**Background**

A rehabilitation clinic trains people with paralysed legs to stand and walk again. Today two therapists move the patient's legs by hand, which tires them and makes every step different. The clinic needs a lower body powered exoskeleton that moves the legs through a set gait while the wearer keeps the balance on crutches. It wants the first units with patients soon.

**Goals**

- Carry a wearer of 700 N through steps with 30° at the hip and 60° at the knee, one step every 2 seconds.
- Shift the body over one leg while the other swings, with the crutches helping.
- Let the wearer put it on seated, and sit down in it.
- If any supply fails or someone presses stop, keep the knees from folding within 0.2 s: on one leg up to 45° of bend, on two legs at any bend. Wearer and therapist each need a stop.
- Report joint angles and the phases of each step.
- Worn mass: 12 kg at most.

**Constraints**

- Three units a year, each built for one wearer. The first measures 425 mm from hip to knee and 395 mm from knee to ankle.
- The clinic's gait cabinet stays on a trolley. It offers 24 V DC, isolated, 32 W in all; dry compressed air at 0.2 to 0.6 MPa through a 10 mm hose; and commands through a 37-pin round plug.
- Anything under pressure is built for 1 MPa.
- It passes between walking bars 700 mm apart, legs parallel.
- The wearer can't feel pressure sores forming: no hard heads or edges against the limbs.
- Indoor use in half-hour sessions, with no greasing between monthly services.
- The maker is a small orthopaedic and instrument workshop. It and its suppliers can machine, cast, mould, form, print, weld, cut, sew, heat-treat and finish in metals, plastics, rubber and textiles.

# The design

**What the joints must deliver**

The wearer's leg and the machine on it weigh about 15 kg, centred some 0.4 m below the hip. Held 30° forward, that takes 15 × 9.81 × 0.4 × sin 30° = 29 N m. Standing on one leg is harder. The sideways hinge lies 206 mm from the body's middle, so 700 N asks 144 N m of it. With the machine's 135 N, a folding knee sees 835 N × 0.41 m × the sine of half its bend: 89 N m at 30°, 131 at 45° and 242 at 90°.

**Air on the body, compressor on the trolley**

Electric motors are easier to control. But one hip lifting 29 N m at 60°/s takes 31 W, which is nearly the whole electrical supply. Air brings the power through a hose, so double-acting cylinders drive every axis and electricity only switches valves and feeds the sensors.

There are seven axes: two hips, two knees, two ankles, and one sideways axis that both legs share. Fourteen valves serve them, and a fifteenth serves the knee locks. At 2 W each they draw 30 W, and the sensors' supply adds 0.8 W.

**A frame that joins the hips**

The corset is four ABS shells, 3 mm thick. If the hip plates were fixed only to them, one sideways cylinder's 71 N m would pull on rivets 57 mm apart with 1.2 kN. A U of 25 × 25 × 2 aluminium tube therefore runs round the back and joins the hip plates. Drive loads pass from leg to leg, and the shells only hold the trunk.

**Leaning over one leg**

With the legs upright and air at 0.6 MPa, a cylinder of 52 mm bore on a 62 mm lever gives 67 N m pulling and 71 pushing, after a tenth for friction. One cylinder giving 138 N m would need a bore of 73 mm, and its body would run into the bolts that hold the hip plate. So a link behind the corset ties both legs together, and the two cylinders add up to 138 N m. They are flat, 38.5 mm deep, which keeps the link within 286 mm of the body's middle.

Bow and frame flex under load, so the link's ends turn on spherical bearings. Two bolt positions set the legs either 7° apart or parallel, for walking.

**Hips that walk and also sit**

The hip moves from 10° back to 80° forward. A 40 mm cylinder in front of the thigh pulls with 636 N on a lever of 54 to 80 mm: 34 N m at the worst end, and 50 at 30° forward, where 29 are needed. This range takes 112 mm of stroke. When the wearer sits, the rod's adjusting sleeve would strike an ordinary cylinder cap. Here it runs 37 mm into a guide sunk in the cap, with bush and seal at the guide's foot.

Hip and knee turn on two sealed angular contact bearings, back to back. Their pressure lines meet the axis 34 mm apart, so 138 N m loads each with 4.1 kN. A deep-groove bearing of this size is rated at only about 3.4 kN at rest, so the pair's own static rating must be confirmed before release, or larger bearings fitted. A plain bush would be lighter, but its play would grow at the foot, 0.9 m below. The joint head is 7075 aluminium. At the upper bolt hole its tail keeps 30 × 10 mm and sees 280 MPa; at the rim's 6.5 mm it would see 650, beyond yield.

The thigh tube has a bore of 17.5 mm in its upper part. Taking the full moment alone it sees 425 MPa, and the shank's 1.2 mm wall over 600 at a cross hole. That is too much for 6061 aluminium, so the uprights are hardened 42CrMo4, 20 mm across. A half-hour session loads each leg some 450 times, so the fatigue life at the holes of joint heads and uprights has still to be worked out; if it falls short, they need thicker sections.

**Knees that must not fold**

The knee cylinder has a 35 mm bore and gives 25 to 41 N m, enough to swing a shank but not to catch a falling wearer. Shutting its valves would trap air at 0.6 MPa, worth about 43 N m at 30° against the 89 needed, so the knee would sag.

Instead, three hardened plates sit on the hardened rod. Springs tilt them about a ledge 14.5 mm off the rod's axis. The rod then can't run out, which is how the knee bends, and load tightens the grip. Half a plate's thickness over the ledge's arm gives the friction needed to bite: 1 / 14.5 = 0.07. Air on a small piston holds the plates off while the machine runs, so lost air locks the knee. A standing knee that buckles in mid-step has only its cylinder, which gives way at about 12° at 0.6 MPa and just under 8° at 0.4, so the cabinet drops the locks as soon as the knee of a leg that stands alone passes 6°. The gait must keep that knee under 6° until the other foot is down. The stride shown with the model bends it from 4° to 8° while the other leg still swings, which would drop the locks at every step, so it has to be changed before a patient walks.

The lock is rated at 2.5 kN, an estimate still to be tested. That is about 200 N m at 30° to 45° and 128 at 90°. The load leaves by the base cap's M6 stud: 2,500 N on its 4.6 mm neck is 150 MPa, and this cap is of 7075.

**Ankles, soles and skin**

A 30 mm cylinder pulls the ankle with 16 to 23 N m, which is plenty to lift the toes. The foot plate is stiff to its tip, so rolling over the toes, some 220 mm ahead, makes 184 N m with the machine's weight. A larger cylinder would add mass at the foot, so a hardened 8 mm dowel in a curved slot takes this load at the end of the range: 7.1 kN in double shear, 70 MPa.

Three force sensors lie under each ribbed foot plate. They stand 1 mm proud of its ribs, which stop the sole plate under overload.

The cuffs are open in front and tied with tape. Foam pads 6 mm thick cover the screw and rivet heads inside them, and bolts toward the limb have sunk heads, or round ones let into a pad, with 3 mm of foam over them. A third pad lines each cuff's back, where the limb would lie on bare sheet, and stands 5 mm over the upper and lower edges.

**What three a year asks of the shapes**

No moulds or dies pay; only the shells and the cuff pads need simple forms. The shells curve both ways, so they are vacuum-formed, and each is divided so that it leaves its form in one straight pull. The hip blocks follow the same curves and are printed in nylon. Cylinders, pins and caps are turned. Housings, heads and foot plates are milled, with rounded pocket corners for the cutter. Cuffs and the corset's plates are laser-cut sheet. Lined bushes and sealed bearings need no greasing.

**Valves, hoses and the stop**

The valves sit on one manifold on the frame's back, with the driver box behind it. Tubes of 5 mm run down outside the hips and are tied to the uprights. Sensor wires follow, with a loop behind the ankle and a clip that takes the pull. Seven potentiometers read the angles.

The coils' supply runs through three contacts in series: a button on the box for the therapist, a socket for the wearer's button on a crutch, and a pressure switch. Opening any of them vents every chamber and drops the locks.

**Building and servicing it**

Each cylinder is built and leak-tested first, then joints, legs and feet. The rear corset takes the frame and valve pack, then hip plates, legs and link; the front, the straps and the lining come last. Uprights and inner thigh bars are cut to the wearer, in the first unit for 425 mm from hip to knee and 395 mm from knee to ankle, and the inner ankle rods adjust to match the shank. Leg cylinders come off by two pins each, and valves unscrew singly.

**Check against the brief**

- Walking angles: met at 0.6 MPa, with 80° at the hip and 90° at the knee. Below about 0.36 MPa a hip can't lift its leg to 30°.
- A step every 2 seconds: to be tested with the real hose lengths and the changed stride.
- Weight over one leg: met only with crutches. The pair gives 138 N m at 0.6 MPa against 144, before the machine's own weight.
- Putting on and sitting: missed. The wearer leans back 10° on a seat without a back, because of the valve pack, and lets out the lowest strap. That seat needs a rest above the valve pack, or the wearer can topple. The rest must reach some 110 mm forward over the pack, and how it stands firm has to be worked out. The knees can't brake the way down, with 25 N m against 121, so a ceiling hoist must.
- Knees holding: missed for a falling body. By the lock's rating a still one is held, with 196 N m against 131 on one leg at 45°, and 128 against 121 per leg on two at 90°. Load and the 0.2 s are to be tested. The 6% left at 90° is too little to catch a falling body: the lock needs more plates, as many as that test shows. Its housing, stud and pins then have to be worked out for the higher load. On one leg beyond about 62° the lock can slip.
- Two stops: met for the therapist, whose button is on the box. The wearer's isn't in the model yet, only its socket. It must be bought with each unit: a stop button in a small case, strapped to a crutch handle within the thumb's reach, with a coiled lead that plugs into the socket. Until it is plugged in, the coils get no supply. Between walking bars, where the hands leave the crutches, the case is strapped to the chest strap; one hand then leaves its bar to press it. Hips, ankles and the sideways hinge go free after a stop, so the wearer must stand on the crutches, with the hoist's harness against a fall.
- Angles and step phases: met, with seven potentiometers and three force sensors under each foot. The sole sensors' signal fades, so they can't report long standing.
- Mass: missed. I estimate 13.8 kg against 12; frame, link and locks are the price of safe standing. Will the clinic accept 1.8 kg more?
- Supply: met for power, 30.8 W of 32, and for hose and plug, with a coupling for 10 mm and a 37-pin socket. The pressure switch comes set to 0.4 MPa, and must be turned down to run on less. Below about 0.32 MPa a standing knee gives way before 6°, so the cabinet's limit for dropping the locks must then come down too.
- 1 MPa: met by calculation for the cylinders. The hip barrel's wall is thinnest at its seal groove, 1.35 mm, and sees 15 MPa; the six M3 screws of a flat cylinder share 2.46 kN and see 82 MPa. The valves' and tubes' ratings must be confirmed, and proof tests follow.
- Walking bars: met only upright, with 572 mm over the link. The 64 mm left on each side is used up by a lean of about 3.5°, so between bars the cabinet allows only 1°. That leaves about 45 mm for a hand on them, and the arms must do more of the shifting. Hoses and looms may bulge slightly further out and must be tied in.
- Skin: missed in part. Pads and sunk heads are in place; pressure marks are to be checked on each wearer. The cuffs' front and side edges, the strips of bare sheet some 10 mm wide between their side and back pads, and the rivet and pin heads on the inner knee hinges still need padding, and the room for it beside limb and upright has to be found.
- Greasing: to be tested. The O-rings on all pistons and rods, which run in dry air, the inner knee pins, which have no bushes, the bronze rollers of the sideways drive and the link's steel bearings are greased at each service and must last until the next. Grease from the knee rods' seals reaches the lock plates, so the locks must be tested with greased rods.

**A wearer who can still fall**

The model that follows doesn't have the further lock plates, the wearer's stop button, the seat's rest or the padding that is still missing. All of them hold up its release, as do the lock's tests, the proof tests, the bearings' rating, the fatigue life of joint heads and uprights, and the clinic's answer on the mass.

design.py (build123d, millimetres) builds the pieces and their assembly, and ends with product, the parts list, where each made piece names the folder of its shop programs. Its other words: bodies: what moves as one, the first standing still; joins: how the copies of a body hold; joints: a tree, each at 0 in the pose drawn; flexible: thin and springy; stops: copies that meet at the end of a range; loops: pins that close a linkage; cables: drawn only; order: each copy with the way it comes from, and how far; show: about six seconds of the product at work; carries: the load of its use; yearly: how many are made in a year; spec: the ratings, loads, sizes and flows of such a product; drives: what moves each axis; balances: it walks, flies, swims or balances. Part 1 of 5:

FILE: design.py
import functools
import math

from build123d import *


# ---------------------------------------------------------------- skeleton
# A leg's frame has its origin on the hip axis, x outward, y to the back, z up. Pieces are drawn for the left leg.
HIP_Z = 978.2
LEG_X, THIGH, SHANK = 211, 425, 395
PIVOT = (-5, 60)  # the sideways hinge, x and z in the leg's frame
SIDES = {"Left": 1, "Right": -1}
SPLAY = {"Left": 5, "Right": 2}  # each leg stands out by so many degrees
TOE_DOWN = 20
SWAY_IN, SWAY_OUT, HIP_BACK, HIP_FORWARD, KNEE_BEND, TOE_UP = 7, 13, 10, 80, 90, 15  # ranges; the wearer can sit
PRESSURE, RATED = 0.6, 1  # MPa: the supply, and what all that holds air is built for; the relief valve opens at 0.7
LEAD_IN, TIGHT = 0.5, 0.025  # chamfers, and what a press fit is too small by
ROD_UNDER = 0.04  # aluminium rods are ground so much under size: hard-anodised, they are f7 for their wrapped bushes, ISO 3547
PITCH = {3: 0.5, 4: 0.7, 5: 0.8, 6: 1, 7: 0.75, 8: 1.25}  # M7 is the potentiometers' fine thread
CLEAR = {3: 3.4, 4: 4.5, 5: 5.5, 6: 6.6}

# ---------------------------------------------------------------- corset
# The trunk: half width, front and back as (height above the hip axis, size, half length of the blend).
FLANK = [(-40, 172, 0), (20, 163, 15), (112, 132, 40), (250, 161, 60), (340, 169, 40), (470, 160, 0)]
BREAST = [(-40, -98, 0), (66, -75, 12), (140, -84, 40), (255, -114, 42), (470, -87, 0)]
SPINE = [(-40, 114, 0), (160, 100, 30), (310, 120, 70), (470, 120, 0)]
FLAT, FULLNESS, WALL = 50, 2.4, 3  # the trunk is flat over 100 mm in front and behind, where the plates lie
FRONT_PULL, REAR_PULL, SHELL_TURN = 28, 121, 40  # the way in which each shell leaves its form, in degrees from the front
# Trim lines as seen along the pull: (across, height, corner radius).
FRONT_TOP = [(-43, 373, 0), (-18, 373, 100), (28, 362, 150), (68, 340, 150), (100, 316, 0)]
FRONT_SIDE = [(92, 233, 300), (81, 150, 200), (76, 104, 150), (82, 57, 200)]
FRONT_BOTTOM = [(88, 18, 0), (32, 5, 80), (-8, -15, 50), (-40, -15, 0)]
FRONT_SLOT = [(-33, 53, 0), (-13, 53, 4), (-15, 140, 300), (-29, 255, 300), (-27, 306, 4), (-47, 306, 0)]
BREAST_WINDOW = [(-15, 317, 40), (-18, 184, 42), (74, 196, 44), (84, 312, 48)]
REAR_RIM = [(88, 447, 0), (64, 444, 60), (30, 416, 200), (-18, 376, 300), (-72, 340, 200), (-125, 315, 12), (-123, 233, 300), (-106, 150, 200), (-98, 104, 150), (-105, 57, 200),
            (-117, 16, 12), (-40, 14, 300), (79, 22, 0)]
REAR_SLOT = [(72, 160, 300), (86, 310, 300)]
BACK_WINDOW = [(75, 398, 24), (8, 345, 60), (14, 205, 34), (65, 192, 18)]
BINDING_D, BINDING_SPLIT = 9, 1.2
LINING_T, LINING_INSET = 5, 7  # padding over the inside of each shell and its rivet heads
PLATE_T, PAINT_T, RIVET_D, RIVET_HOLE = 2, 0.08, 4, 4.2
# Plates: height of the middle, corners of one half, rivets of that half.
BELLY_PLATE = (19, [(44, -29, 12), (62, -15, 16), (62, 17, 16), (44, 29, 12)], [(37, 23), (55, 9), (36, 0), (55, -12), (37, -23)])
CHEST_PLATE = (333, [(48, -33, 6), (76, 12, 6), (74, 23, 6), (30, 34, 80)], [(39, 26), (36, -23)])
NAPE_PLATE = (416, [(52, -25, 6), (52, 24, 6)], [(42, 14), (42, -15)])
SEAT_PLATE = (74, [(62, -46, 8), (62, 46, 8)], [(38, 38), (53, 38), (38, -39), (53, -39)])
STRAP_RIVETS = [(56, -8), (66, 12)]  # on the chest plate
STRAP_REAR = (88, 398)  # the rivet of the loop that takes a shoulder strap on the back: across, height
STRAP_W, STRAP_T, WEBBING_W = 24, 2, 28
TAB_L, TAB_W, TAB_T, TAB_R, TAB_SPAN = 46, 20, 1.5, 75, 32
TAB_LIFT = 1.6  # spacers carry the strips over the binding
TABS = [(57, 296), (53, 176), (50, 48)]  # on the right flank: degrees from the front, height
LOOP_X, LOOP_W, LOOP_T, LOOP_SLOT, LOOP_SLOT_X = (-14, 7), 37, 1.5, 3, -8  # from its rivet, along the strap
CLOSURES = [((33, 322), (68, 298)), ((15, 160), (65, 184))]  # on the left flank: the strap's rivet, and that of its loop
BELT = ((17, 26), (165, 60))  # the lowest strap runs to a loop on the hip block: x, height
BLOCK_Y, BLOCK_Z, BLOCK_R = (-32, 36), (24, 130), 7
BLOCK_WALL, BLOCK_FLOOR, BLOCK_BOSS, INSERT = 3, 2, 13, (6, 9.5)  # the hip block is hollow
BLOCK_SCREWS, BLOCK_RIVETS = [(-18, 36), (18, 36)], [(y, z) for y in (-14, 18) for z in (56, 113)]  # y and z
# The pelvic frame, a U of square tube round the back, joins the hip plates and takes the drives' reactions off the shells
FRAME_Z, FRAME_TUBE, FRAME_WALL, FRAME_CORNER, FRAME_R, FRAME_REACH = 91, 25, 2, 2.5, 85, 135
FRAME_BOLTS, FRAME_SCREWS, NUT_BAR = [(-20, 83), (20, 83)], (11, 33), (54, 19.6, 8)  # y and z on a hip plate; x on the seat plate
FRAME_SPACER = 7  # sleeves keep those screws from crushing the tube

# ---------------------------------------------------------------- sideways drive
HIP_PLATE_X, HIP_PLATE_T, HIP_PLATE_W, HIP_PLATE_FOOT = 173, 5, 70, 22
LUG_W, LUG_R, LUG_POCKET = 43.6, 10, (36, 14, 20)  # pocket
PIVOT_D, PIVOT_SUNK, PIVOT_HEAD, PIVOT_PLAY, PIVOT_FLAT = 10, 0.4, (18, 1.2), 0.2, (6, 4.4)  # the flat's length, and its distance from the axis
DISC_Z, DISC_D, DISC_NECK, DISC_BORE, DISC_ROOM, DISC_COVER = 122, 75, 70, 52, 29.5, 6.5  # the flat cylinder; 67 to 71 N m each, less friction, and 138 for the pair
DISC_HUB, DISC_ROD, DISC_BUSH, DISC_PISTON, DISC_PCD, DISC_PORT = (17.5, 2.5), 12, 6, 7.6, 62, 13.5
DISC_RING, DISC_LAND = 56, (16, 0.3, 0.3)  # seat of the O-ring; lands behind and before the piston end its stroke
DISC_RECESS, DISC_TIP = (44, 2.5), 6  # a recess lightens the piston's back: diameter and depth; the rod's end beyond its pin
BAND_W, BAND_T, BAND_GROOVE, BAND_LAND, BAND_GAP = 2.4, 1.55, 2.5, 0.8, 0.25  # a guide band takes the slot's side thrust, and keeps the piston so far off the bore
DISC_HOLE, DISC_HOLE_PCD, DISC_HOLE_DEPTH, DISC_HOLE_TURNS = 4.5, 63, 31, (13.5, 24.5, 35.5, 46.5)  # blind holes between the screws lighten its wall
BRACKET_W, BRACKET_GAP, BRACKET_ROOF = 72, 44, (74, 80)
BRACKET = [(-18, 38, 1), (17, 38, 1), (17, 76, 12), (38, 114.5, 5.5), (52.5, 114.5, 7.5), (52.5, 135, 7.5), (21, 135, 3), (21, 106, 12), (8, 80, 5.5), (-18, 80, 2)]
ARM_W, ARM_ROOT_W, ARM_NECK_Z, ARM_GAP = 30, 46, 106, 12.6
ARM_SLOT_X, ARM_SLOT_Z, LINK_EYE = 28.5, (115.5, 127), (45, 126)
ROLLER_D, ROLLER_L, ROLLER_FLANGE = 9, 10, (12, 1.5)  # two rollers on the piston's pin run in the arm's slot
HOUSING_BOLT, BOLT_SEAT = (7, 29), 73  # x and half spacing of the bolts that hang the hip housing
LINK_D, LINK_WALL, LINK_R, LINK_NOSE, LINK_REACH, LINK_LUG_T, LINK_LUG_R = 18, 2, 54, 42, 18, 10, 9  # the cross link's ends
LINK_BEARING, LINK_BALL = (14, 4), (10, 6)  # GE 6 E to ISO 12240-1, diameter and width of ring and ball: each end turns by 3 degrees as bow and frame flex
LINK_LAND = (2, 12.2)  # narrow lands over and under each bearing keep the bow level in the fork: their width, and the thickness over them
BOW_D, BOW_WALL, BOW_R, BOW_BACK, BOW_SLANT, BOW_CORNER = 25, 4, 75, 124, 62, 40  # its bow behind the corset, with 8 mm to flex each way; the slant is from the y axis
BOW_GAP, BOW_LAP, BOW_HOLE, BOW_HOLES = 12, 58, 5.1, (15, 40)  # each end slides in the bow: bolted through the first hole the legs stand apart, through the second they are parallel

# ---------------------------------------------------------------- hip and knee
HOUSING_D, HOUSING_W, HOUSING_TOP = 74, 26, 41
BEARING_BORE, BEARING_D, BEARING_W, BEARING_INNER, BEARING_OUTER, LIP = 35, 47, 7, 39, 43.5, 2  # 71807 AC back to back: their pressure lines meet the axis 34 mm apart
BEARING_FIT = 0.01  # both seats are so much over size: k5 on the axle, H7 in the housing
BEARING_DRAW = 0.7  # head and cup stand so far off their shoulders, and so clamp the rings, which may be 0.5 mm under width as a pair
HOUSING_POCKET, HOUSING_POCKETS = (29.3, 6.6, 21), {"hip": (112.5, 202.5, 292.5), "knee": (112.5, 202.5)}  # radius, width and depth of the curved pockets under the cup, and their middles
HIP_POCKET, HIP_POCKET_Y = (16, 26, 11), -2  # in the top of the hip housing, under the bracket: width, length and depth
HIP_FACE_SCREWS, KNEE_FACE_SCREWS, HEAD_SCREWS = (6, (9, 22)), (49, 61), (64, (90, 114))  # heads on the housings' fronts, and round the cap
HEAD_X, HEAD_RIM, HEAD_T, HEAD_TAIL, HEAD_BOLTS = 13.5, 6.5, 10, (28, 99), (68, 90)
AXLE_PILOT, AXLE_ROOM, AXLE_STEP, AXLE_PCD = 18, (30, 21), -1.8, 28.5
STOP_R, STOP_D, STOP_L, STOP_DEPTH, STOP_SLOT = 30, 8, 24, 19, 5  # a dowel in a blind curved slot of the head ends each range, where no finger reaches
CUP_D, CUP_T, CUP_PCD, CUP_TURN, CUP_WELL, CUP_SEAT = 66, 3, 57, 22.5, (17.5, 20), -4
CAP_D, CAP_H, CAP_ROOM = 50, 10, (46, 7)
POT_D, POT_H, POT_BUSH, POT_SHAFT, POT_PANEL, POT_LUG = 16, 9, (7, 5), (4, 9.5), 1.5, (6.9, 2)  # a nut holds it in a panel, where its lug stands in a hole
COUPLING_D, COUPLING_L, COUPLING_SEAT, COUPLING_GAP = 7, 9, 4, 1  # a rubber sleeve turns its shaft, and keeps the joint's play and loads off it
POT_CAP_D, POT_CAP_T, POT_CAP_PCD, POT_CAP_ROOM = 37, 3.5, 29, 16  # the room takes a 10 mm socket for the nut
EYE_T, EYE_BUSH, SHORT_BUSH, PIN_D, PLAY = 6, 8, 4, 6, 0.03
HIP_EYE, TAIL_EYE, KNEE_EYE = (-62, 50), (-62, -4), (-62, -50)  # y and z from the joint's axis
HIP_LEVER = [(36, 0, 0), (36, HOUSING_TOP, 3), (-40.5, HOUSING_TOP, 6.5), (-47, 56.5, 8), (-68.5, 56.5, 6.5), (-68.5, 43.5, 6.5), (-52, 43.5, 7), (-35, -12, 0)]
KNEE_HORN = [(-30, 14, 0), (-48, 2.5, 12), (-68.5, 2.5, 6.5), (-68.5, -56.5, 6.5), (-55.5, -56.5, 6.5), (-55.5, -38, 6.5), (-20, -26, 0)]
HIP_TAPER, KNEE_TAPER, ANKLE_TAPER = (-38, -54), (-38, -54), (-19, -33)  # where each lever thins to its eye
SOCKET_W, KNEE_SOCKET, KNEE_BOLTS = 28, (32, 70), (47, 62)
TUBE_D, TUBE_WALL, TUBE_TOP, SOCKET_D = 20, 1.2, 60, 20.1  # heat-treated steel tube
BUTT_WALL, BUTT_TOP, THIGH_BORE = 2, 250, 17.5  # the thigh's tube is thick from so far below the hip, where it has holes for cuff and knee, and drilled out above
SLEEVE_D, SLEEVE_TOP, SLEEVE_SKIRT, SLEEVE_MITRE, SLEEVE_RINGS = 30, 46, (25, 195), 12, (122, 130, 138, 180)

# ---------------------------------------------------------------- ankle and foot
ANKLE_R, ANKLE_SOCKET, ANKLE_BOLTS, ANKLE_SLOT = 18, 40, (58, 86), (8.3, 22)
ANKLE_STOP, ANKLE_LOBE, ANKLE_HOLLOW = (26, -15), 9, (16, 14)  # a dowel through the head, so far behind the pivot and at this angle, runs in a curved slot of the stirrup
SHIN_EYE, ANKLE_EYE, FOOT_EYE = (-58, 92), (-42, 76), (-70, -58)
ANKLE_LEVER = [(0, 98.5, 0), (-64.5, 98.5, 6.5), (-64.5, 88.5, 6.5), (-44.7, 69.5, 6.5), (0, 69.5, 0)]
STIRRUP_T, SOLE_Z = 8, -72
STIRRUP = [(35.5, 7.7, 9.5), (-15, 18.6, 15), (-15, -7, 30), (-33, -51.5, 7), (-84, -51.5, 60), (-132, -57, 6), (-132, SOLE_Z, 1), (18, SOLE_Z, 1), (15, -32, 8), (35.5, -14, 20)]  # it runs on as a rail to the ball of the foot
STIRRUP_STEP, STIRRUP_SCREWS = (-55, -98), (-125, -44, -18, 8)
FOOT_EDGE = -103.8  # the inner edge is straight, for the inner stirrup
SOLE = [(8, 56, 38), (7, -60, 300), (15, -150, 150), (2, -226, 46), (-86, -226, 44), (FOOT_EDGE, -146, 150), (FOOT_EDGE, 56, 38)]
INSOLE = [(-6, 53, 38), (-5, -134, 4), (11, -146, 20), (0, -224, 45), (-84, -224, 43), (-101, -145, 90), (-88, -60, 200), (-90, 53, 38)]
UNDER = [(8, 56, 38), (7, 6, 10), (-22, -12, 15), (-22, -126, 15), (15, -146, 12), (2, -226, 46), (-86, -226, 44), (-104, -146, 12), (-72, -126, 15), (-72, -12, 15), (-100, 6, 10), (-100, 56, 38)]  # waist
FOOT_T, INSOLE_T, UNDER_T, TREAD_T = 7, 2, 2.5, 2.5
UNDER_HOLE, UNDER_HOLES = 15, [((38,), (-74, -20)), ((20, -152, -172), (-84, -63, -31, -10)), (range(0, -133, -22), (-59, -35))]  # y and x of the holes that lighten the sole plate
# The foot plate is ribbed underneath. The sensors stand 1 mm proud of the ribs, which stop the sole plate before it yields or reaches a wire
FOOT_SKIN, FOOT_SEAT, FOOT_RIB, FOOT_WIRE_WAY = 1.5, 4, 3.5, 9
FOOT_CELLS = [((44, 17), (-90, -61)), ((44, 17), (-33, -5)), ((17, -22), (-86, -61, -33, -5)), ((-22, -68), (-100, -61, -33, -5)), ((-68, -113), (-100, -61, -33, -5)),
              ((-113, -150), (-86, -61, -33, -5)), ((-150, -187), (-92, -61, -33, 7)), ((-187, -222), (-57, -29))]  # y and x of the ribs round each row of pockets
SENSORS, SENSOR_D, SENSOR_H, WIRE_ENTRY = [(-47, 40), (-17, -200), (-69, -200)], 20, 4, 25  # at the heel's edge and under the toes
INNER_T, INNER_W, INNER_LAP, INNER_SCREWS = 4, 30, 9, (9, -9, -120)  # the inner stirrup is screwed to the plate's edge, so that the insole lies smooth
INNER_X = FOOT_EDGE - INNER_T / 2
RAIL_LACES, RAIL_HOLE, WIRE_CLIP = [(0, -93, 10), (0, -112, 9), (INNER_X, -62, 15), (INNER_X, -100, 15)], 5.5, (6, -48)  # holes in the rails, from the foot plate's top
INNER_RAIL, INNER_TAB = (9, 21), (-111, -129)  # heights of the inner rail, and y of its foot

# ---------------------------------------------------------------- cuffs and inner bars
CUFF_T, CUFF_FRONT, CUFF_MIDDLE, LACE_Y, LACE_HOLE = 1.2, -25, 4, -18, 6
CUFFS = {"Thigh": (68, -243, 108), "Calf": (55, -101, 108)}
CUFF_SCREWS, CUFF_RIVETS, CUFF_LACES = (20, 88), (14, 34, 54, 74, 94), (12, 54, 96)  # below the top
PAD_T, PAD_FRONT, PAD_TURN = 6, -13, 32  # a pad on either side of each cuff covers all heads, and keeps the limb off the joints
BACK_PAD_TURN, BACK_PAD_RIM = 96, 5  # a third one goes in between them, lines the back, and stands over the upper and lower edges
BOLT_PAD_W, BOLT_PAD_ROOM = 16, (10, 3)  # pads over the round bolt heads beside knee and ankle, with a recess for each head
RIB_Z, RIB_T, RIB_DEPTH, RIB_END, RIB_RIVET, RIB_HUB = 54, 10, (7, 4), 165, 158, (13, 17)  # a rib behind each cuff takes its load to the upright; its depth tapers from the sum to the difference
BAR_W, BAR_T, BAR_R, HINGE_X = 18, 5, 8, -137
THIGH_BAR = [(-148.5, -246), (-148.5, -354), (HINGE_X, -384), (HINGE_X, -413)]
SHANK_BAR = [(HINGE_X, 9), (HINGE_X, -32), (-122.5, -92), (-122.5, -215), (-118.2, -260)]
# Below the cuff the inner bar is telescopic. Heights are along its rod, from the fork.
SLIDE_D, SLIDE_COLLAR, SLIDE_Z, SLIDE_LAP, SLIDE_SCREWS = 14, (17, 3), (76, 115), 28, (7, 20)
SLIDE_ROD, SLIDE_LOCK, SLIDE_PITCH = (8, 102), 90, 7
CHEEK_T, CHEEK_R, CHEEK_TOP, CHEEK_RIVETS = 4.5, 11, 35, (18, 29)
LACE_W, LACE_T, KNOT_D = 8, 2.5, 13

# ---------------------------------------------------------------- leg cylinders
# bore, rod, thread in the piston, length over the caps, head cap, its cone or the lock on it, from the base pin to the base cap, piston above the base floor
CYLINDERS = {"Hip": (40, 10, 8, 201, 26, 0, 152, 105), "Knee": (35, 8, 6, 206, 25, 42, 18, 3), "Ankle": (30, 8, 6, 82, 21, 8, 18, 37)}
BARREL_WALL, CAP_WALL, CAP_LAP, BASE_H, CAP_THREAD, PISTON_H = 2.5, 1.5, 12, 22, 7, 11
PISTON_HUB, PISTON_RIM, PISTON_RECESS = 2.5, 4, 8  # a recess lightens each piston: what it leaves round the thread and inside the bore, and its depth
SEAL_GROOVE, PISTON_GROOVE, RELIEF, STUD, PORT_DEPTH, PORT_WAY, SPOT_FACE = 2.15, (2.65, 1.65), 2, 8, 6, 3, 9.5
FORK_W, FORK_R, FORK_L, FORK_GAP, FORK_FLOOR = 14, 6, 18, 6.3, 10
ADJUSTER_D, ADJUSTER_L, ADJUSTER_NECK, TOMMY_D, TOMMY_Z = 11, 34, 9, 3, 27
ADJUSTER_WAIST, ADJUSTER_COLLAR = 8, (10, 3)  # its neck is plain, and ends in a hexagon that seats on the fork and keeps bending off the thread: across flats, and height
TAIL_D, TAIL_BOSS, TAIL_PILOT = 8, 15, 8  # the tail rod stands in a pilot, which keeps bending off its thread
TAIL_BOSS_D, TAIL_COLLAR, TAIL_NECK = 15, (31, 27), 7  # a black collar of two rings sits on the boss; the rod's neck sets the cylinder's length by 2 mm each way, and a lock nut on it bears on the fork
# When the wearer sits, the hip rod's sleeve runs into the well of a guide that hangs in the head cap and holds bush and seal
GUIDE_L, GUIDE_D, GUIDE_COLLAR, GUIDE_PILOT, GUIDE_THREAD, GUIDE_WELL, GUIDE_FLATS = 53, 18, (20, 4), (17, 7), 16, (12.5, 39), (16, 8)
# The knee lock. Springs cock three hardened plates on the rod, about a ledge of their housing: the knee can then straighten but not bend, and the load itself tightens the grip.
# They lock from a friction of 0.07 (half the plate over the ledge's arm) and hold 2.5 kN: 200 N m at 30 to 45 degrees, 128 at 90. Air on a small piston lays them flat, as drawn; so does a thumb on their tongues
LOCK_H, LOCK_SPIGOT, LOCK_TURN, LOCK_PORT = 24, (40, 1.5), 30, (17, 9, 18.5)  # the housing is the head cap's upper half
LOCK_PLATES, LOCK_PLATE_D, LOCK_PLATE_W, LOCK_PLATE_T, LOCK_BITE = 3, 25, 14, 2, 0.1  # the hole is so much over the rod, which gives a tilt of 2.6 degrees
LOCK_LEDGE, LOCK_HEEL, LOCK_TONGUE, LOCK_PLAY, LOCK_ROOM = 14.5, 17.5, 28, 0.15, (21, 9)  # from the rod's axis; play under the ledge; width and height of the room in which they tilt
LOCK_ARM, LOCK_BORE, LOCK_ROOF, LOCK_PISTON, LOCK_NOSE, LOCK_SEAL = 12, 12, 20.5, 10, (5, 3), 6.5
LOCK_GROOVE = 9.35  # root of the piston's groove: its greased O-ring is squeezed lightly, as the springs must push it back
LOCK_PCD, LOCK_SCREW_TURN, LOCK_SCREW_SEAT = 34, 32, 22
SPRING_WIRE, SPRING_D, SPRING_COILS, SPRING_FREE, SPRING_L = 0.9, 6, 6, 12.5, 9.5  # 22 N as fitted

# ---------------------------------------------------------------- valve pack, all of it
MANIFOLD_L, MANIFOLD_H, MANIFOLD_D, GALLERY_Z, STATIONS, STATION = 178, 22, 39, 27, 8, 20
GALLERY_D, G18, BONDED_SEAL = 8.8, (9.73, 0.907), (10.4, 16, 2)  # ports G1/8 to ISO 228, each sealed on its face
OUTLET_X, OUTLET_Y, OUTLET_OFFSET = 5, 6.5, 7  # an outlet lies beside its valve's stud, on the ring groove in the valve's base
MANIFOLD_FOOT = (10, 20)  # width and height of the foot at each frame screw; the feet hold the valves clear of the cross link's bow
MANIFOLD_TAP, MANIFOLD_RUN_OUT = 9.1, 1.6  # the frame screws' threads, and the pitches drilled beyond them
BOSS_L, BOSS_TOP, BOX_SCREW_Y = 8, 57, 6.5  # a boss at each end carries the driver box, clear of the elbows
VALVE_D, VALVE_H, SWITCH_D, SWITCH_H = 19, 34, 16, 28
TRAY_L, TRAY_W, TRAY_T, TRAY_R = 194, 81, 1, 1.5
END_T, END_PANEL, END_RIM, END_FOOT = 6, 2, (9, 3), (12, 25, 4)  # the box's ends are milled, and screwed to manifold and cover: 250 N on the stop button make 70 MPa
COVER_SCREWS, COVER_TAP = (8, 28), 5.8
BOARD_L, BOARD_W, BOARD_T, BOARD_HOLES, BOARD_POSTS = 112, 66, 1.6, (104, 58), (10, 25)
GROMMETS, GROMMET_HOLE, GROMMET_THROAT = [(x, y) for x in (-81, 81) for y in (-30, 30)], 14, 13  # open to the edge, so that a loom goes in with its plugs on
STOP_HOLE, SOCKET_HOLE, CRUTCH_HOLE, STOP_Y, CRUTCH_Y = 16.2, 22.2, 12.2, -9, 17
PLUGS = {"valves": (0, 26), "loom": (43, -14), "hip": (44, 18), "sideways": (-44, 8), "stop": (44, 3)}  # on the board
LAMP, LAMP_HOLE = (-22, 18.6), 5  # the 5 V lamp shows through the cover
BOX_H = BOARD_POSTS[0] + BOARD_T + BOARD_POSTS[1]

X, Y, Z = Vector(1, 0, 0), Vector(0, 1, 0), Vector(0, 0, 1)
UP, DOWN = (Align.CENTER, Align.CENTER, Align.MIN), (Align.CENTER, Align.CENTER, Align.MAX)


# ================================================================ drawing aids
def corner_path(corners, closed=True):
    """Lines and arcs along (a, b, radius) corners."""
    spots, edges, legs = [Vector(c[0], c[1]) for c in corners], [], []
    for k, (here, corner) in enumerate(zip(spots, corners)):
        radius = corner[2] if len(corner) > 2 and (closed or 0 < k < len(spots) - 1) else 0
        if not radius:
            legs.append((here, None, here))
            continue
        back, on = (spots[k - 1] - here).normalized(), (spots[(k + 1) % len(spots)] - here).normalized()
        half = math.acos(back.dot(on)) / 2
        reach = radius / math.tan(half)
        legs.append((here + back * reach, here + (back + on).normalized() * (radius / math.sin(half) - radius), here + on * reach))
    for k, (start, middle, end) in enumerate(legs):
        if middle is not None:
            edges.append(Edge.make_three_point_arc(start, middle, end))
        if (closed or k < len(legs) - 1) and (legs[(k + 1) % len(legs)][0] - end).length > 1e-5:
            edges.append(Edge.make_line(end, legs[(k + 1) % len(legs)][0]))
    return Wire(edges)


def outline(corners):
    """A face with rounded corners."""
    face = Face(corner_path(corners))
    return face if face.normal_at().Z > 0 else -face


def both_halves(corners):
    return corners + [(-c[0], *c[1:]) for c in reversed(corners)]


def half_section(points):
    """The half section of a turned piece, from (diameter, z) points."""
    return Plane.XZ * outline([(d / 2, z) for d, z in points])


def band(line, thickness, radius):
    """The edge view of bent sheet about its middle line; radius is the inner one."""
    spots, sides = [Vector(*p) for p in line], []
    for hand in (1, -1):
        side = []
        for k, here in enumerate(spots):
            a = (here - spots[k - 1] if k else spots[1] - here).normalized()
            b = (spots[k + 1] - here).normalized() if k < len(spots) - 1 else a
            spot = here + Z.cross(a + b) * (hand * thickness / 2 / (1 + a.dot(b)))
            side.append((spot.X, spot.Y, (radius + thickness * (a.cross(b).Z * hand < 0)) * (0 < k < len(spots) - 1)))
        sides += side[::hand]
    return outline(sides)


def inner_corners(sketch):
    """The sharp inside corners of a sketch, which a cutter leaves round."""
    face, ring = sketch.faces()[0], [Vector(math.cos(k * math.pi / 18), math.sin(k * math.pi / 18)) * 0.05 for k in range(36)]
    return [v for v in sketch.vertices() if sum(face.is_inside(Vector(v) + step) for step in ring) > 19]


def at(x, y, z, way=Z):
    """A place whose z points the given way."""
    way = Vector(way).normalized()
    return Plane((x, y, z), x_dir=Y if abs(way.X) > 0.9 else Y.cross(way) if abs(way.Y) < 0.9 else X - way * way.X, z_dir=way).location


def round_x(x, pcd, count, first, way=X):
    """Places on a circle about the x axis; the first lies so many degrees behind the top."""
    return [at(x, pcd / 2 * math.sin(a), pcd / 2 * math.cos(a), way) for a in (math.radians(first + 360 * k / count) for k in range(count))]


def drilled(places, d, depth, mouth=0):
    """Holes that go in against each place's z; mouth is the diameter of a 90 degree countersink."""
    tool = Solid.revolve(half_section([(0, 0), *([(mouth, 0), (d, (d - mouth) / 2)] if mouth else [(d, 0)]), (d, -depth), (0, -depth)]), 360, Axis.Z)
    return [place * tool for place in places]


def tapped(places, d, depth, run_out=3):
    """Blind threads, drilled run_out pitches deeper."""
    core, floor = round(d - PITCH[d] + 0.01, 1), depth + run_out * PITCH[d]
    tool = Solid.revolve(half_section([(0, 0), (d, 0), (d, -depth), (core, -depth), (core, -floor), (0, -floor)]), 360, Axis.Z)
    return [place * tool for place in places]


def stud(d, root, tip):
    """(diameter, z) points of a male thread from its shoulder to its tip, with a relief and a chamfer."""
    way, minor = math.copysign(1, tip - root), round(d - 1.4 * PITCH[d], 1)
    return [(minor, root), (minor, root + way * RELIEF), (d, root + way * RELIEF), (d, tip - way * (d - minor) / 2), (minor, tip)]


def taper(span):
    """Plan view of a housing whose lever thins to its eye."""
    return outline(both_halves([(HOUSING_W / 2, 60), (HOUSING_W / 2, span[0]), (EYE_T / 2, span[1]), (EYE_T / 2, -90)]))


def ribbon(points, flat_to, widths, thickness):
    """Tape along a spline; flat_to gives the way that its face looks at each point."""
    spots, marks, sections = [Vector(p) for p in points], [0], []
    for a, b in zip(spots, spots[1:]):
        marks.append(marks[-1] + (b - a).length)
    curve = Edge.make_spline(spots, parameters=marks).geom_adaptor()
    for i, t in [(i, k / 3) for i in range(len(spots) - 1) for k in range(3)] + [(len(spots) - 2, 1)]:
        mark = marks[i] * (1 - t) + marks[i + 1] * t
        spot, way = Vector(curve.Value(mark)), Vector(curve.DN(mark, 1)).normalized()
        across = way.cross(Vector(flat_to[i]) * (1 - t) + Vector(flat_to[i + 1]) * t).normalized()
        sections.append(Wire.make_rect(widths[i] * (1 - t) + widths[i + 1] * t, thickness, Plane(spot, x_dir=across, z_dir=way)))
    return Solid.make_loft(sections)


# ================================================================ the trunk's surface
def profile(rows, z):
    slopes = [(b[1] - a[1]) / (b[0] - a[0]) for a, b in zip(rows, rows[1:])]
    size = rows[0][1] + slopes[0] * (z - rows[0][0])
    for (corner, _, blend), before, after in zip(rows[1:], slopes, slopes[1:]):
        size += (after - before) * (max(z - corner, 0) if abs(z - corner) > blend else (z - corner + blend) ** 2 / (4 * blend))
    return size


def skin_xy(turn, z):
    front, back = profile(BREAST, z), profile(SPINE, z)
    sine, cosine = math.sin(math.radians(turn)), math.cos(math.radians(turn))
    radius = ((max(sine, 0) / (profile(FLANK, z) - FLAT)) ** FULLNESS + abs(2 * cosine / (back - front)) ** FULLNESS) ** (-1 / FULLNESS)
    return FLAT + radius * sine, (front + back) / 2 - radius * cosine


def skin_slope(turn, z):
    (xa, ya), (xb, yb), (xc, yc), (xd, yd) = (skin_xy(turn + t, z + h) for t, h in ((-0.05, 0), (0.05, 0), (0, -0.05), (0, 0.05)))
    run = math.hypot(xb - xa, yb - ya)
    nx, ny = (yb - ya) / run, (xa - xb) / run
    return nx, ny, -10 * (nx * (xd - xc) + ny * (yd - yc))


def skin_at(turn, z, out=0):
    """x and y of the left side of the corset, turn degrees from the front and out millimetres above its outer face."""
    (x, y), (nx, ny, nz) = skin_xy(turn, z), skin_slope(turn, z)
    return x + nx * out * math.hypot(1, nz), y + ny * out * math.hypot(1, nz)


def skin(turn, z, out=0):
    return Vector(*skin_at(turn, z, out), z)


def normal(turn, z):
    return Vector(*skin_slope(turn, z)).normalized()


def turn_seen(pull, across, z, out=0):
    """The angle at which a line along the pull meets the shell."""
    low, high, a = pull - 80, pull + 80, math.radians(pull)
    for _ in range(26):
        middle = (low + high) / 2
        x, y = skin_at(middle, z, out)
        low, high = (middle, high) if x * math.cos(a) + y * math.sin(a) < across else (low, middle)
    return middle


def pull_plane(pull):
    a = math.radians(pull)
    return Plane((0, 0, 0), x_dir=(math.cos(a), math.sin(a), 0), z_dir=(math.sin(a), -math.cos(a), 0))


@functools.cache
def trunk(first, last, bottom, top, out):
    """A sector of the trunk, lofted through a section every 10 mm."""
    turns, middle, sections = list(range(first, last + 1, 6)), pull_plane((first + last) / 2).z_dir, []
    for z in range(bottom, top + 1, 10):
        spots = [skin(turn, z, out) for turn in turns]
        behind = [spot - middle * (spot.dot(middle) + 60) for spot in (spots[-1], spots[0])]
        sections.append(Wire([Edge.make_spline(spots, parameters=turns), *Wire.make_polygon([spots[-1], *behind, spots[0]], close=False).edges()]))
    return Solid.make_loft(sections)


FRONT_SECTOR, REAR_SECTOR, HIP_SECTOR = (-42, 84, -30, 390), (36, 204, 0, 460), (48, 132, 10, 140)
FRONT_EDGE, REAR_EDGE = FRONT_TOP + FRONT_SIDE + FRONT_BOTTOM + FRONT_SLOT, REAR_RIM + REAR_SLOT


def plate_place(plate, rear=False):
    """A plate's place on the flat of the chest or back: y up, z outward."""
    turn = 190 if rear else -10
    return Plane((0, skin(turn, plate[0], PAINT_T).Y, plate[0]), x_dir=-X if rear else X, z_dir=normal(turn, plate[0])).location


def on_skin(turn, z, out=0):
    """A place on the left side of the corset: y up, z outward."""
    way = normal(turn, z)
    return Plane(skin(turn, z) + way * out, x_dir=Z.cross(way), z_dir=way).location


TAB_HALF = math.degrees(TAB_SPAN / 2 / TAB_R)
TAB_HOLES = [Pos(0, 0, -TAB_R) * Rot(0, hand * TAB_HALF, 0) * Pos(0, 0, TAB_R) for hand in (-1, 1)]
STRAP_END = (turn_seen(180, -STRAP_REAR[0], STRAP_REAR[1]), STRAP_REAR[1])


def tab_place(turn, z):
    """A side tab has one hole over each shell."""
    half = TAB_SPAN / (skin(turn + 8, z) - skin(turn - 8, z)).length * 8
    a, b = (on_skin(turn + hand * half, z, 0.55) for hand in (-1, 1))
    way = (b.position - a.position).normalized()
    face = Plane(a).z_dir + Plane(b).z_dir
    return Plane((a.position + b.position) / 2, x_dir=way, z_dir=face - way * way.dot(face)).location * Pos(0, 0, -TAB_HOLES[0].position.Z)


FRAME_PLACE = plate_place(SEAT_PLATE, True) * Pos(0, FRAME_Z - SEAT_PLATE[0], PLATE_T)  # on the seat plate: y up, z to the back
BLOCK_HOLES = [on_skin(turn_seen(90, y, z), z) for y, z in BLOCK_RIVETS]


def shell_rivets(side, rear):
    """Where rivets pass through a shell, as drawn for the left side."""
    if rear:
        places = [plate_place(plate, True) * Pos(-x, y) for plate in (NAPE_PLATE, SEAT_PLATE) for x, y in plate[2]] + [on_skin(*STRAP_END), *BLOCK_HOLES]
    else:
        places = [plate_place(BELLY_PLATE) * Pos(*p) for p in BELLY_PLATE[2]] + [plate_place(CHEST_PLATE) * Pos(*p) for p in CHEST_PLATE[2] + STRAP_RIVETS]
    if side == "Right":
        return places + [tab_place(*tab) * TAB_HOLES[rear] for tab in TABS]
    return places + [on_skin(*closure[rear]) for closure in CLOSURES + [BELT] * (not rear)]


HEAD_ROOM = (FRAME_PLACE * Pos(-FRAME_SCREWS[1], 0, -PLATE_T), 10)  # a hole in each rear shell clears the head of a frame screw


def handed(part, side):
    return part if side == "Left" else part.mirror(Plane.YZ)


# ================================================================ corset pieces
@functools.cache
def trimmed(rear):
    """A formed shell of the left side, trimmed to its outline and window."""
    pull, sector, edge, window = (REAR_PULL, REAR_SECTOR, REAR_EDGE, BACK_WINDOW) if rear else (FRONT_PULL, FRONT_SECTOR, FRONT_EDGE, BREAST_WINDOW)
    with BuildPart() as shell:
        with BuildSketch(pull_plane(pull).offset(-40)):
            add(outline(edge))
            add(outline(window), mode=Mode.SUBTRACT)
        extrude(amount=280)
        add(trunk(*sector, 0), mode=Mode.INTERSECT)
        add(trunk(*sector, -WALL), mode=Mode.SUBTRACT)
    return shell.part


def shell_place(rear):
    """A shell is drawn as it lies on its form, along the sheet's diagonal."""
    return pull_plane(REAR_PULL if rear else FRONT_PULL).location * Rot(0, 0, -SHELL_TURN)


def make_shell(side, rear):
    lying = shell_place(rear).inverse()
    with BuildPart() as shell:
        add(lying * trimmed(rear).solid())
        add(drilled([lying * place * Pos(0, 0, 4) for place in shell_rivets(side, rear)], RIVET_HOLE, 14), mode=Mode.SUBTRACT)
        if rear:
            add(drilled([lying * HEAD_ROOM[0] * Pos(0, 0, 4)], HEAD_ROOM[1], 14), mode=Mode.SUBTRACT)
    return handed(shell.part, side)


@functools.cache
def padding(rear):
    pull, sector, edge, window = (REAR_PULL, REAR_SECTOR, REAR_EDGE, BACK_WINDOW) if rear else (FRONT_PULL, FRONT_SECTOR, FRONT_EDGE, BREAST_WINDOW)
    with BuildPart() as lining:
        with BuildSketch(pull_plane(pull).offset(-40)):
            inset = offset(outline(edge), -LINING_INSET, mode=Mode.PRIVATE)
            add(inset)
            if rear:
                add(Pos(LINING_INSET - 1, 0) * inset)  # the edge at the spine has no binding
            add(offset(outline(window), LINING_INSET, mode=Mode.PRIVATE), mode=Mode.SUBTRACT)
        extrude(amount=280)
        add(trunk(*sector, -WALL - 0.05), mode=Mode.INTERSECT)
        add(trunk(*sector, -WALL - LINING_T), mode=Mode.SUBTRACT)
    return lining.part


def make_lining(side, rear):
    """Foam with a pale leather face, glued into a shell up to its binding."""
    return handed(padding(rear), side)


def make_binding(edge, side="Left"):
    """Leather piping, split and glued over an edge of a shell."""
    pull, closed = REAR_PULL if edge in ("rim", "back window") else FRONT_PULL, "window" in edge
    path = corner_path({"top": FRONT_TOP, "bottom": FRONT_BOTTOM, "slot": FRONT_SLOT[:2], "window": BREAST_WINDOW, "rim": REAR_RIM[::-1], "back window": BACK_WINDOW}[edge], closed)

    def on_edge(length):
        seen = path.position_at(length / path.length)
        turn = turn_seen(pull, seen.X, seen.Y, -WALL / 2)
        return skin(turn, seen.Y, -WALL / 2), normal(turn, seen.Y)

    with BuildSketch() as section:
        Circle(BINDING_D / 2)
        with Locations((-BINDING_SPLIT, 0)):
            Rectangle(BINDING_D, WALL + 0.1, align=(Align.MIN, Align.CENTER), mode=Mode.SUBTRACT)
    count, sections = round(path.length / 8), []
    for k in range(count + 1):
        length = 0.3 + (path.length - 0.7) * k / count
        spot, face = on_edge(length)
        way = (on_edge(length + 0.05)[0] - spot).normalized()
        sections.append((Plane(spot, x_dir=way.cross(face), z_dir=way) * section.face()).outer_wire())
    with BuildPart() as binding:
        add(Solid.make_loft(sections))
    return handed(binding.part, side)


def make_plate(plate):
    """The four plates that join the shells' halves."""
    with BuildPart() as part:
        with BuildSketch():
            add(outline(both_halves(plate[1])))
            with Locations(*both_halves(plate[2] + STRAP_RIVETS * (plate is CHEST_PLATE))):
                Circle(RIVET_HOLE / 2, mode=Mode.SUBTRACT)
            if plate is SEAT_PLATE:
                with Locations(*both_halves([(x, FRAME_Z - plate[0]) for x in FRAME_SCREWS])):
                    Circle(CLEAR[4] / 2, mode=Mode.SUBTRACT)
        extrude(amount=PLATE_T)
    return part.part


def make_side_tab():
    half = math.radians(math.degrees(TAB_L / 2 / TAB_R))
    with BuildPart() as tab:
        with Locations((0, 0, -TAB_R)):
            Cylinder(TAB_R + TAB_LIFT + TAB_T, TAB_W, rotation=(90, 0, 0))
            Cylinder(TAB_R + TAB_LIFT, TAB_W, rotation=(90, 0, 0), mode=Mode.SUBTRACT)
        with BuildSketch():
            RectangleRounded(2 * TAB_R * math.sin(half), TAB_W, 8)
        extrude(amount=20, both=True, mode=Mode.INTERSECT)
        add(drilled([hole * Pos(0, 0, 5) for hole in TAB_HOLES], RIVET_HOLE, 6), mode=Mode.SUBTRACT)
    return tab.part


def make_strap_loop():
    with BuildPart() as loop:
        with BuildSketch():
            add(outline([(LOOP_X[0], -LOOP_W / 2, 3), (LOOP_X[1], 5 - LOOP_W / 2, 6), (LOOP_X[1], LOOP_W / 2 - 5, 6), (LOOP_X[0], LOOP_W / 2, 3)]))
            Circle(RIVET_HOLE / 2, mode=Mode.SUBTRACT)
            with Locations((LOOP_SLOT_X, 0)):
                RectangleRounded(LOOP_SLOT, WEBBING_W + 1.5, 0.7, mode=Mode.SUBTRACT)
        extrude(amount=LOOP_T)
    return loop.part


def loop_place(k):
    return on_skin(*CLOSURES[k][1]) if k < len(CLOSURES) else Plane((BELT[1][0], BLOCK_Y[0], BELT[1][1]), x_dir=X, z_dir=-Y).location


def make_closing_strap(k):
    """It runs up through its loop and back, and is closed on itself by hook and pile."""
    (turn, z), end = (CLOSURES + [BELT])[k][0], loop_place(k)
    last = CLOSURES[k][1][0] - 17 if k < len(CLOSURES) else 46
    rise = (end.position.Z - z) / (last + 15 - turn)
    stations = [(turn - 5, 0), (turn, 0), (turn + 4, 0), ((turn + last) / 2 + 2, 1.2), (last, 2.5)]
    along = [on_skin(t, z + rise * (t - turn), out + STRAP_T / 2) for t, out in stations]
    lead_in = [(-19.5, 0.2)] if k < len(CLOSURES) else [(-27, 14.5), (-20.4, 5.3), (-16.8, 0.9)]
    under = along + [end * Pos(x, 0, out + STRAP_T / 2) for x, out in lead_in + [(LOOP_X[0], 0), (LOOP_SLOT_X, 0)]]
    lead_out = [(-19.5, 2.9)] if k < len(CLOSURES) else [(-25.4, 15.9), (-19, 7)]
    over = [p * Pos(0, 0, STRAP_T + 0.2) for p in along[2:]] + [end * Pos(x, 0, out + STRAP_T / 2) for x, out in lead_out + [(LOOP_X[0] + 1, STRAP_T + LOOP_T), (LOOP_SLOT_X, STRAP_T + LOOP_T)]]
    with BuildPart() as strap:
        for places, width in ((under, WEBBING_W), (over, WEBBING_W - 0.2)):
            add(ribbon([p.position for p in places], [Plane(p).z_dir for p in places], [width] * len(places), STRAP_T))
        with Locations(end * Pos(LOOP_SLOT_X, 0, 0.2)):
            Box(STRAP_T, WEBBING_W - 0.4, 2 * STRAP_T + LOOP_T - 0.4, align=UP)
        add(drilled([on_skin(turn, z, 5)], RIVET_HOLE, 8), mode=Mode.SUBTRACT)
    return strap.part


SHOULDER_LOOP = on_skin(*STRAP_END) * Rot(0, 0, -90)


def make_shoulder_strap(side):
    """Riveted to the chest plate. Behind, it runs through a loop and back, and closes on itself by hook and pile: it opens with the front, and lets out by 100 mm."""
    chest, (xa, ya), (xb, yb) = plate_place(CHEST_PLATE), *STRAP_RIVETS
    front = [(chest * Pos(xa + (xb - xa) * t, ya + (yb - ya) * t, PLATE_T + STRAP_T / 2 + out)).position for t, out in ((-0.7, 0), (0, 0), (1, 0), (2, 1.2))]
    arch = [Vector(p) for p in ((88, -84, 388), (97, -35, 412), (100, 30, 432), (96, 92, 448))]
    faces, back = [Vector(p).normalized() for p in ((0.2, -0.7, 0.7), (0.4, -0.3, 0.9), (0.4, -0.2, 0.9), (0.4, 0.1, 0.9))], Plane(SHOULDER_LOOP).z_dir
    under = [(SHOULDER_LOOP * Pos(x, 0, out + STRAP_T / 2)).position for x, out in ((-40, 4), (-24, 0.8), (LOOP_X[0], 0), (LOOP_SLOT_X, 0))]
    over = [(SHOULDER_LOOP * Pos(x, 0, out + STRAP_T / 2)).position for x, out in ((-41, 6.8), (-24, 3.8), (LOOP_X[0], STRAP_T + LOOP_T), (LOOP_SLOT_X, STRAP_T + LOOP_T))]
    tail = [spot + face * (STRAP_T + out) for spot, face, out in zip(arch[1:], faces[1:], (2.4, 1.2, 0.8))]
    with BuildPart() as strap:
        add(ribbon(front + arch + under, [Plane(chest).z_dir] * 4 + faces + [back] * 4, [STRAP_W] * 12, STRAP_T))
        add(ribbon(tail + over, faces[1:] + [back] * 4, [STRAP_W - 0.2] * 7, STRAP_T))
        with Locations(SHOULDER_LOOP * Pos(LOOP_SLOT_X, 0, 0.2)):
            Box(STRAP_T, STRAP_W - 0.4, 2 * STRAP_T + LOOP_T - 0.4, align=UP)
        add(drilled([chest * Pos(*p, 8) for p in STRAP_RIVETS], RIVET_HOLE, 9), mode=Mode.SUBTRACT)
    return handed(strap.part, side)


FRAME_X = HIP_PLATE_X - FRAME_TUBE / 2

def make_hip_block(side):
    """A cup, riveted and glued to the shell, that the hip plate closes. The end of the pelvic frame lies in it."""
    edge = outline([(BLOCK_Y[a], BLOCK_Z[b], BLOCK_R) for a, b in ((0, 0), (1, 0), (1, 1), (0, 1))])
    with BuildPart(mode=Mode.PRIVATE) as hollow:
        with BuildSketch(Plane.YZ.offset(HIP_PLATE_X)):
            add(offset(edge, -BLOCK_WALL, mode=Mode.PRIVATE))
            with Locations(*[(y, z - 5) for y, z in BLOCK_SCREWS]):
                SlotCenterToCenter(10, BLOCK_BOSS, rotation=90, mode=Mode.SUBTRACT)
        extrude(amount=-60)
        add(trunk(*HIP_SECTOR, BLOCK_FLOOR), mode=Mode.SUBTRACT)
        if side == "Left":
            add(drilled([loop_place(len(CLOSURES))], 9, 17), mode=Mode.SUBTRACT)
    with BuildPart() as block:
        extrude(Plane.YZ.offset(HIP_PLATE_X) * edge, amount=-60)
        add(trunk(*HIP_SECTOR, 0.05), mode=Mode.SUBTRACT)
        add(hollow.part, mode=Mode.SUBTRACT)
        with Locations(FRAME_PLACE * Pos(-FRAME_X - 1, 0, -FRAME_REACH - 0.3)):
            Box(FRAME_TUBE + 2.6, FRAME_TUBE + 0.6, FRAME_REACH, align=UP, mode=Mode.SUBTRACT)
        add(drilled([at(HIP_PLATE_X, y, z, X) for y, z in BLOCK_SCREWS], INSERT[0], INSERT[1] + 1), mode=Mode.SUBTRACT)
        add(drilled([place * Pos(0, 0, BLOCK_FLOOR + 1) for place in BLOCK_HOLES], RIVET_HOLE, 5), mode=Mode.SUBTRACT)
        if side == "Left":
            add(drilled([loop_place(len(CLOSURES))], 2.8, 14), mode=Mode.SUBTRACT)
    return handed(block.part, side)


FRAME_HOLES = [(FRAME_PLACE.inverse() * Pos(HIP_PLATE_X, y, z)).position for y, z in FRAME_BOLTS]  # on the left end, in the frame's own axes
NUT_BAR_Z = sum(hole.Z for hole in FRAME_HOLES) / 2


def make_pelvic_frame():
    path = Plane.XZ * corner_path(both_halves([(FRAME_X, -FRAME_REACH, 0), (FRAME_X, FRAME_TUBE / 2, FRAME_R)]), False)
    with BuildPart() as frame:
        with BuildSketch(Plane(path @ 0, x_dir=X, z_dir=path % 0)):
            RectangleRounded(FRAME_TUBE, FRAME_TUBE, FRAME_CORNER)
            RectangleRounded(FRAME_TUBE - 2 * FRAME_WALL, FRAME_TUBE - 2 * FRAME_WALL, FRAME_CORNER - FRAME_WALL, mode=Mode.SUBTRACT)
        sweep(path=path)
        for hand in (-1, 1):
            add(drilled([at(hand * HIP_PLATE_X, hole.Y, hole.Z, X * hand) for hole in FRAME_HOLES], CLEAR[6], FRAME_WALL + 1), mode=Mode.SUBTRACT)
            add(drilled([Pos(hand * x, 0, FRAME_TUBE) for x in FRAME_SCREWS], FRAME_SPACER + 0.1, FRAME_TUBE - FRAME_WALL), mode=Mode.SUBTRACT)
            add(drilled([at(hand * x, 0, 0, -Z) for x in FRAME_SCREWS], CLEAR[4], FRAME_WALL), mode=Mode.SUBTRACT)
    return frame.part


def make_nut_bar():
    """Lies in an end of the frame, and takes the hip plate's bolts. It is turned over for the right side."""
    with BuildPart() as bar:
        with BuildSketch():
            RectangleRounded(*NUT_BAR[:2], 2)
            with Locations(*[(hole.Z - NUT_BAR_Z, hole.Y) for hole in FRAME_HOLES]):
                Circle(6 / 2, mode=Mode.SUBTRACT)
        extrude(amount=NUT_BAR[2] / 2, both=True)
    return bar.part


# ================================================================ sideways drive
PLATE_FACE, PIVOT_X = HIP_PLATE_X + HIP_PLATE_T, LEG_X + PIVOT[0]


def make_hip_plate():
    """Carries the sideways hinge, and closes the flat cylinder. Origin: on its outer face, at the height of the hip axis."""
    reach = PIVOT_X - PLATE_FACE
    with BuildPart() as plate:
        with BuildSketch(Plane.YZ):
            add(outline(both_halves([(HIP_PLATE_W / 2, HIP_PLATE_FOOT, BLOCK_R), (HIP_PLATE_W / 2, DISC_Z + DISC_NECK / 2, DISC_NECK / 2)])))
        extrude(amount=-HIP_PLATE_T)
        with BuildSketch(Plane.XZ):
            add(outline([(0, PIVOT[1] - LUG_R), (reach + LUG_R, PIVOT[1] - LUG_R, LUG_R), (reach + LUG_R, PIVOT[1] + LUG_R, LUG_R), (0, PIVOT[1] + LUG_R)]))
        extrude(amount=LUG_W / 2, both=True)
        add(drilled([at(reach, LUG_W / 2, PIVOT[1], Y)], PIVOT_D, LUG_W), mode=Mode.SUBTRACT)
        add(drilled([at(reach + LUG_R, 0, PIVOT[1], X)], 4, LUG_R), mode=Mode.SUBTRACT)  # set screw for the pivot
        with BuildSketch(Plane(at(-HIP_PLATE_T, 0, PIVOT[1], X))):
            RectangleRounded(*LUG_POCKET[:2], 4.5)
        extrude(amount=LUG_POCKET[2], mode=Mode.SUBTRACT)
        for holes, d in ((FRAME_BOLTS, 6), (BLOCK_SCREWS, 5)):
            add(drilled([at(0, y, z, X) for y, z in holes], CLEAR[d], HIP_PLATE_T), mode=Mode.SUBTRACT)
        add(drilled([Pos(0, 0, DISC_Z) * p for p in round_x(0, DISC_PCD, 6, 30)], 3, HIP_PLATE_T), mode=Mode.SUBTRACT)
        add(drilled([at(0, 0, DISC_Z + DISC_PORT, X)], 5, HIP_PLATE_T), mode=Mode.SUBTRACT)  # air port M5
    return plate.part


DISC_TOP = DISC_ROOM + DISC_COVER
DISC_SCREWS = [Rot(0, 0, 60 * k) * Pos(DISC_PCD / 2, 0, DISC_TOP) for k in range(6)]


DISC_NOSE = DISC_TOP + DISC_HUB[1]
DISC_SEAL = DISC_NOSE - DISC_BUSH - SEAL_GROOVE


def make_flat_cylinder():
    """The rod runs in a lined bush, whose inner end closes the seal's groove."""
    rod, seat = DISC_ROD + 0.2, DISC_ROD + 2
    with BuildPart() as cylinder:
        revolve(half_section([(DISC_RING, 0), (DISC_NECK, 0), (DISC_NECK, 6), (DISC_D - 1, 6), (DISC_D, 6.5), (DISC_D, 11), (DISC_D - 2, 11), (DISC_D - 2, 12.3), (DISC_D, 12.3), (DISC_D, 26),
                              (DISC_NECK + 1, 28), (DISC_NECK, 28), (DISC_NECK, DISC_TOP), (DISC_HUB[0], DISC_TOP), (DISC_HUB[0], DISC_NOSE - LEAD_IN), (DISC_HUB[0] - 1, DISC_NOSE), (seat, DISC_NOSE),
                              (seat, DISC_SEAL + SEAL_GROOVE), (DISC_ROD + 2.4, DISC_SEAL + SEAL_GROOVE), (DISC_ROD + 2.4, DISC_SEAL), (rod, DISC_SEAL), (rod, DISC_ROOM + LEAD_IN), (rod + 1, DISC_ROOM),
                              (DISC_BORE, DISC_ROOM), (DISC_BORE, 1.5), (DISC_BORE + 0.6, 1.2), (DISC_RING, 1.2)]))
        add(drilled(DISC_SCREWS, CLEAR[3], DISC_TOP, 6.8), mode=Mode.SUBTRACT)
        add(drilled([Rot(0, 0, 60 * k + turn) * at(DISC_HOLE_PCD / 2, 0, 0, -Z) for k in range(6) for turn in DISC_HOLE_TURNS], DISC_HOLE, DISC_HOLE_DEPTH), mode=Mode.SUBTRACT)
        add(drilled([Pos(0, DISC_PORT, DISC_TOP)], 5, DISC_COVER), mode=Mode.SUBTRACT)  # air port M5
    return cylinder.part


def sway_pin(angle):
    """x of the flat cylinder's pin when the leg stands out by angle."""
    a = math.radians(angle)
    return PIVOT_X + (ARM_SLOT_X - PIVOT[0]) / math.cos(a) - (DISC_Z - PIVOT[1]) * math.tan(a)


DISC_ROD_L = round(sway_pin(SWAY_OUT) - PLATE_FACE - DISC_PISTON - DISC_LAND[1], 1)  # from the piston to the pin
BAND_Z, DISC_GROOVE_Z = BAND_LAND + BAND_GROOVE / 2, 2 * BAND_LAND + BAND_GROOVE + PISTON_GROOVE[0] / 2  # band and seal, from the piston's back


def piston_rim(bore, height):
    """(diameter, z) points of a piston's rim, with the groove for a seal of 2 mm."""
    d, root, low, high = bore - 0.2, bore - 2 * PISTON_GROOVE[1], (height - PISTON_GROOVE[0]) / 2, (height + PISTON_GROOVE[0]) / 2
    return [(d - 0.6, 0), (d, 0.3), (d, low), (root, low), (root, high), (d, high), (d, height - 0.3), (d - 0.6, height)]


def make_flat_piston():
    """In one piece with its rod, as it is too thin for a thread."""
    rod, tip, (land, back, front) = DISC_ROD - ROD_UNDER, DISC_PISTON + DISC_ROD_L + DISC_TIP, DISC_LAND
    d, grooves = DISC_BORE - 2 * BAND_GAP, []
    for z, width, depth in ((BAND_Z, BAND_GROOVE, BAND_T), (DISC_GROOVE_Z, *PISTON_GROOVE)):
        grooves += [(d, z - width / 2), (DISC_BORE - 2 * depth, z - width / 2), (DISC_BORE - 2 * depth, z + width / 2), (d, z + width / 2)]
    with BuildPart() as piston:
        revolve(half_section([(0, -back), (land, -back), (land, 0), (d - 0.6, 0), (d, 0.3), *grooves, (d, DISC_PISTON - 0.3), (d - 0.6, DISC_PISTON), (land, DISC_PISTON), (land, DISC_PISTON + front),
                              (rod, DISC_PISTON + front), (rod, tip - 1), (rod - 2, tip), (0, tip)]))
        with BuildSketch():
            Circle(DISC_RECESS[0] / 2)
            Circle(land / 2, mode=Mode.SUBTRACT)
        extrude(amount=DISC_RECESS[1], mode=Mode.SUBTRACT)
        add(drilled([at(DISC_ROD / 2, 0, DISC_PISTON + DISC_ROD_L, X)], PIN_D, DISC_ROD), mode=Mode.SUBTRACT)
    return piston.part


def make_piston(name):
    """Its thread is set with a locking sealant, so that no air passes along the rod."""
    bore, _, thread = CYLINDERS[name][:3]
    with BuildPart() as piston:
        revolve(half_section([(thread, 0), *piston_rim(bore, PISTON_H), (thread, PISTON_H)]))
        with BuildSketch():
            Circle(bore / 2 - PISTON_RIM)
            Circle(thread / 2 + PISTON_HUB, mode=Mode.SUBTRACT)
        extrude(amount=PISTON_RECESS, mode=Mode.SUBTRACT)
    return piston.part
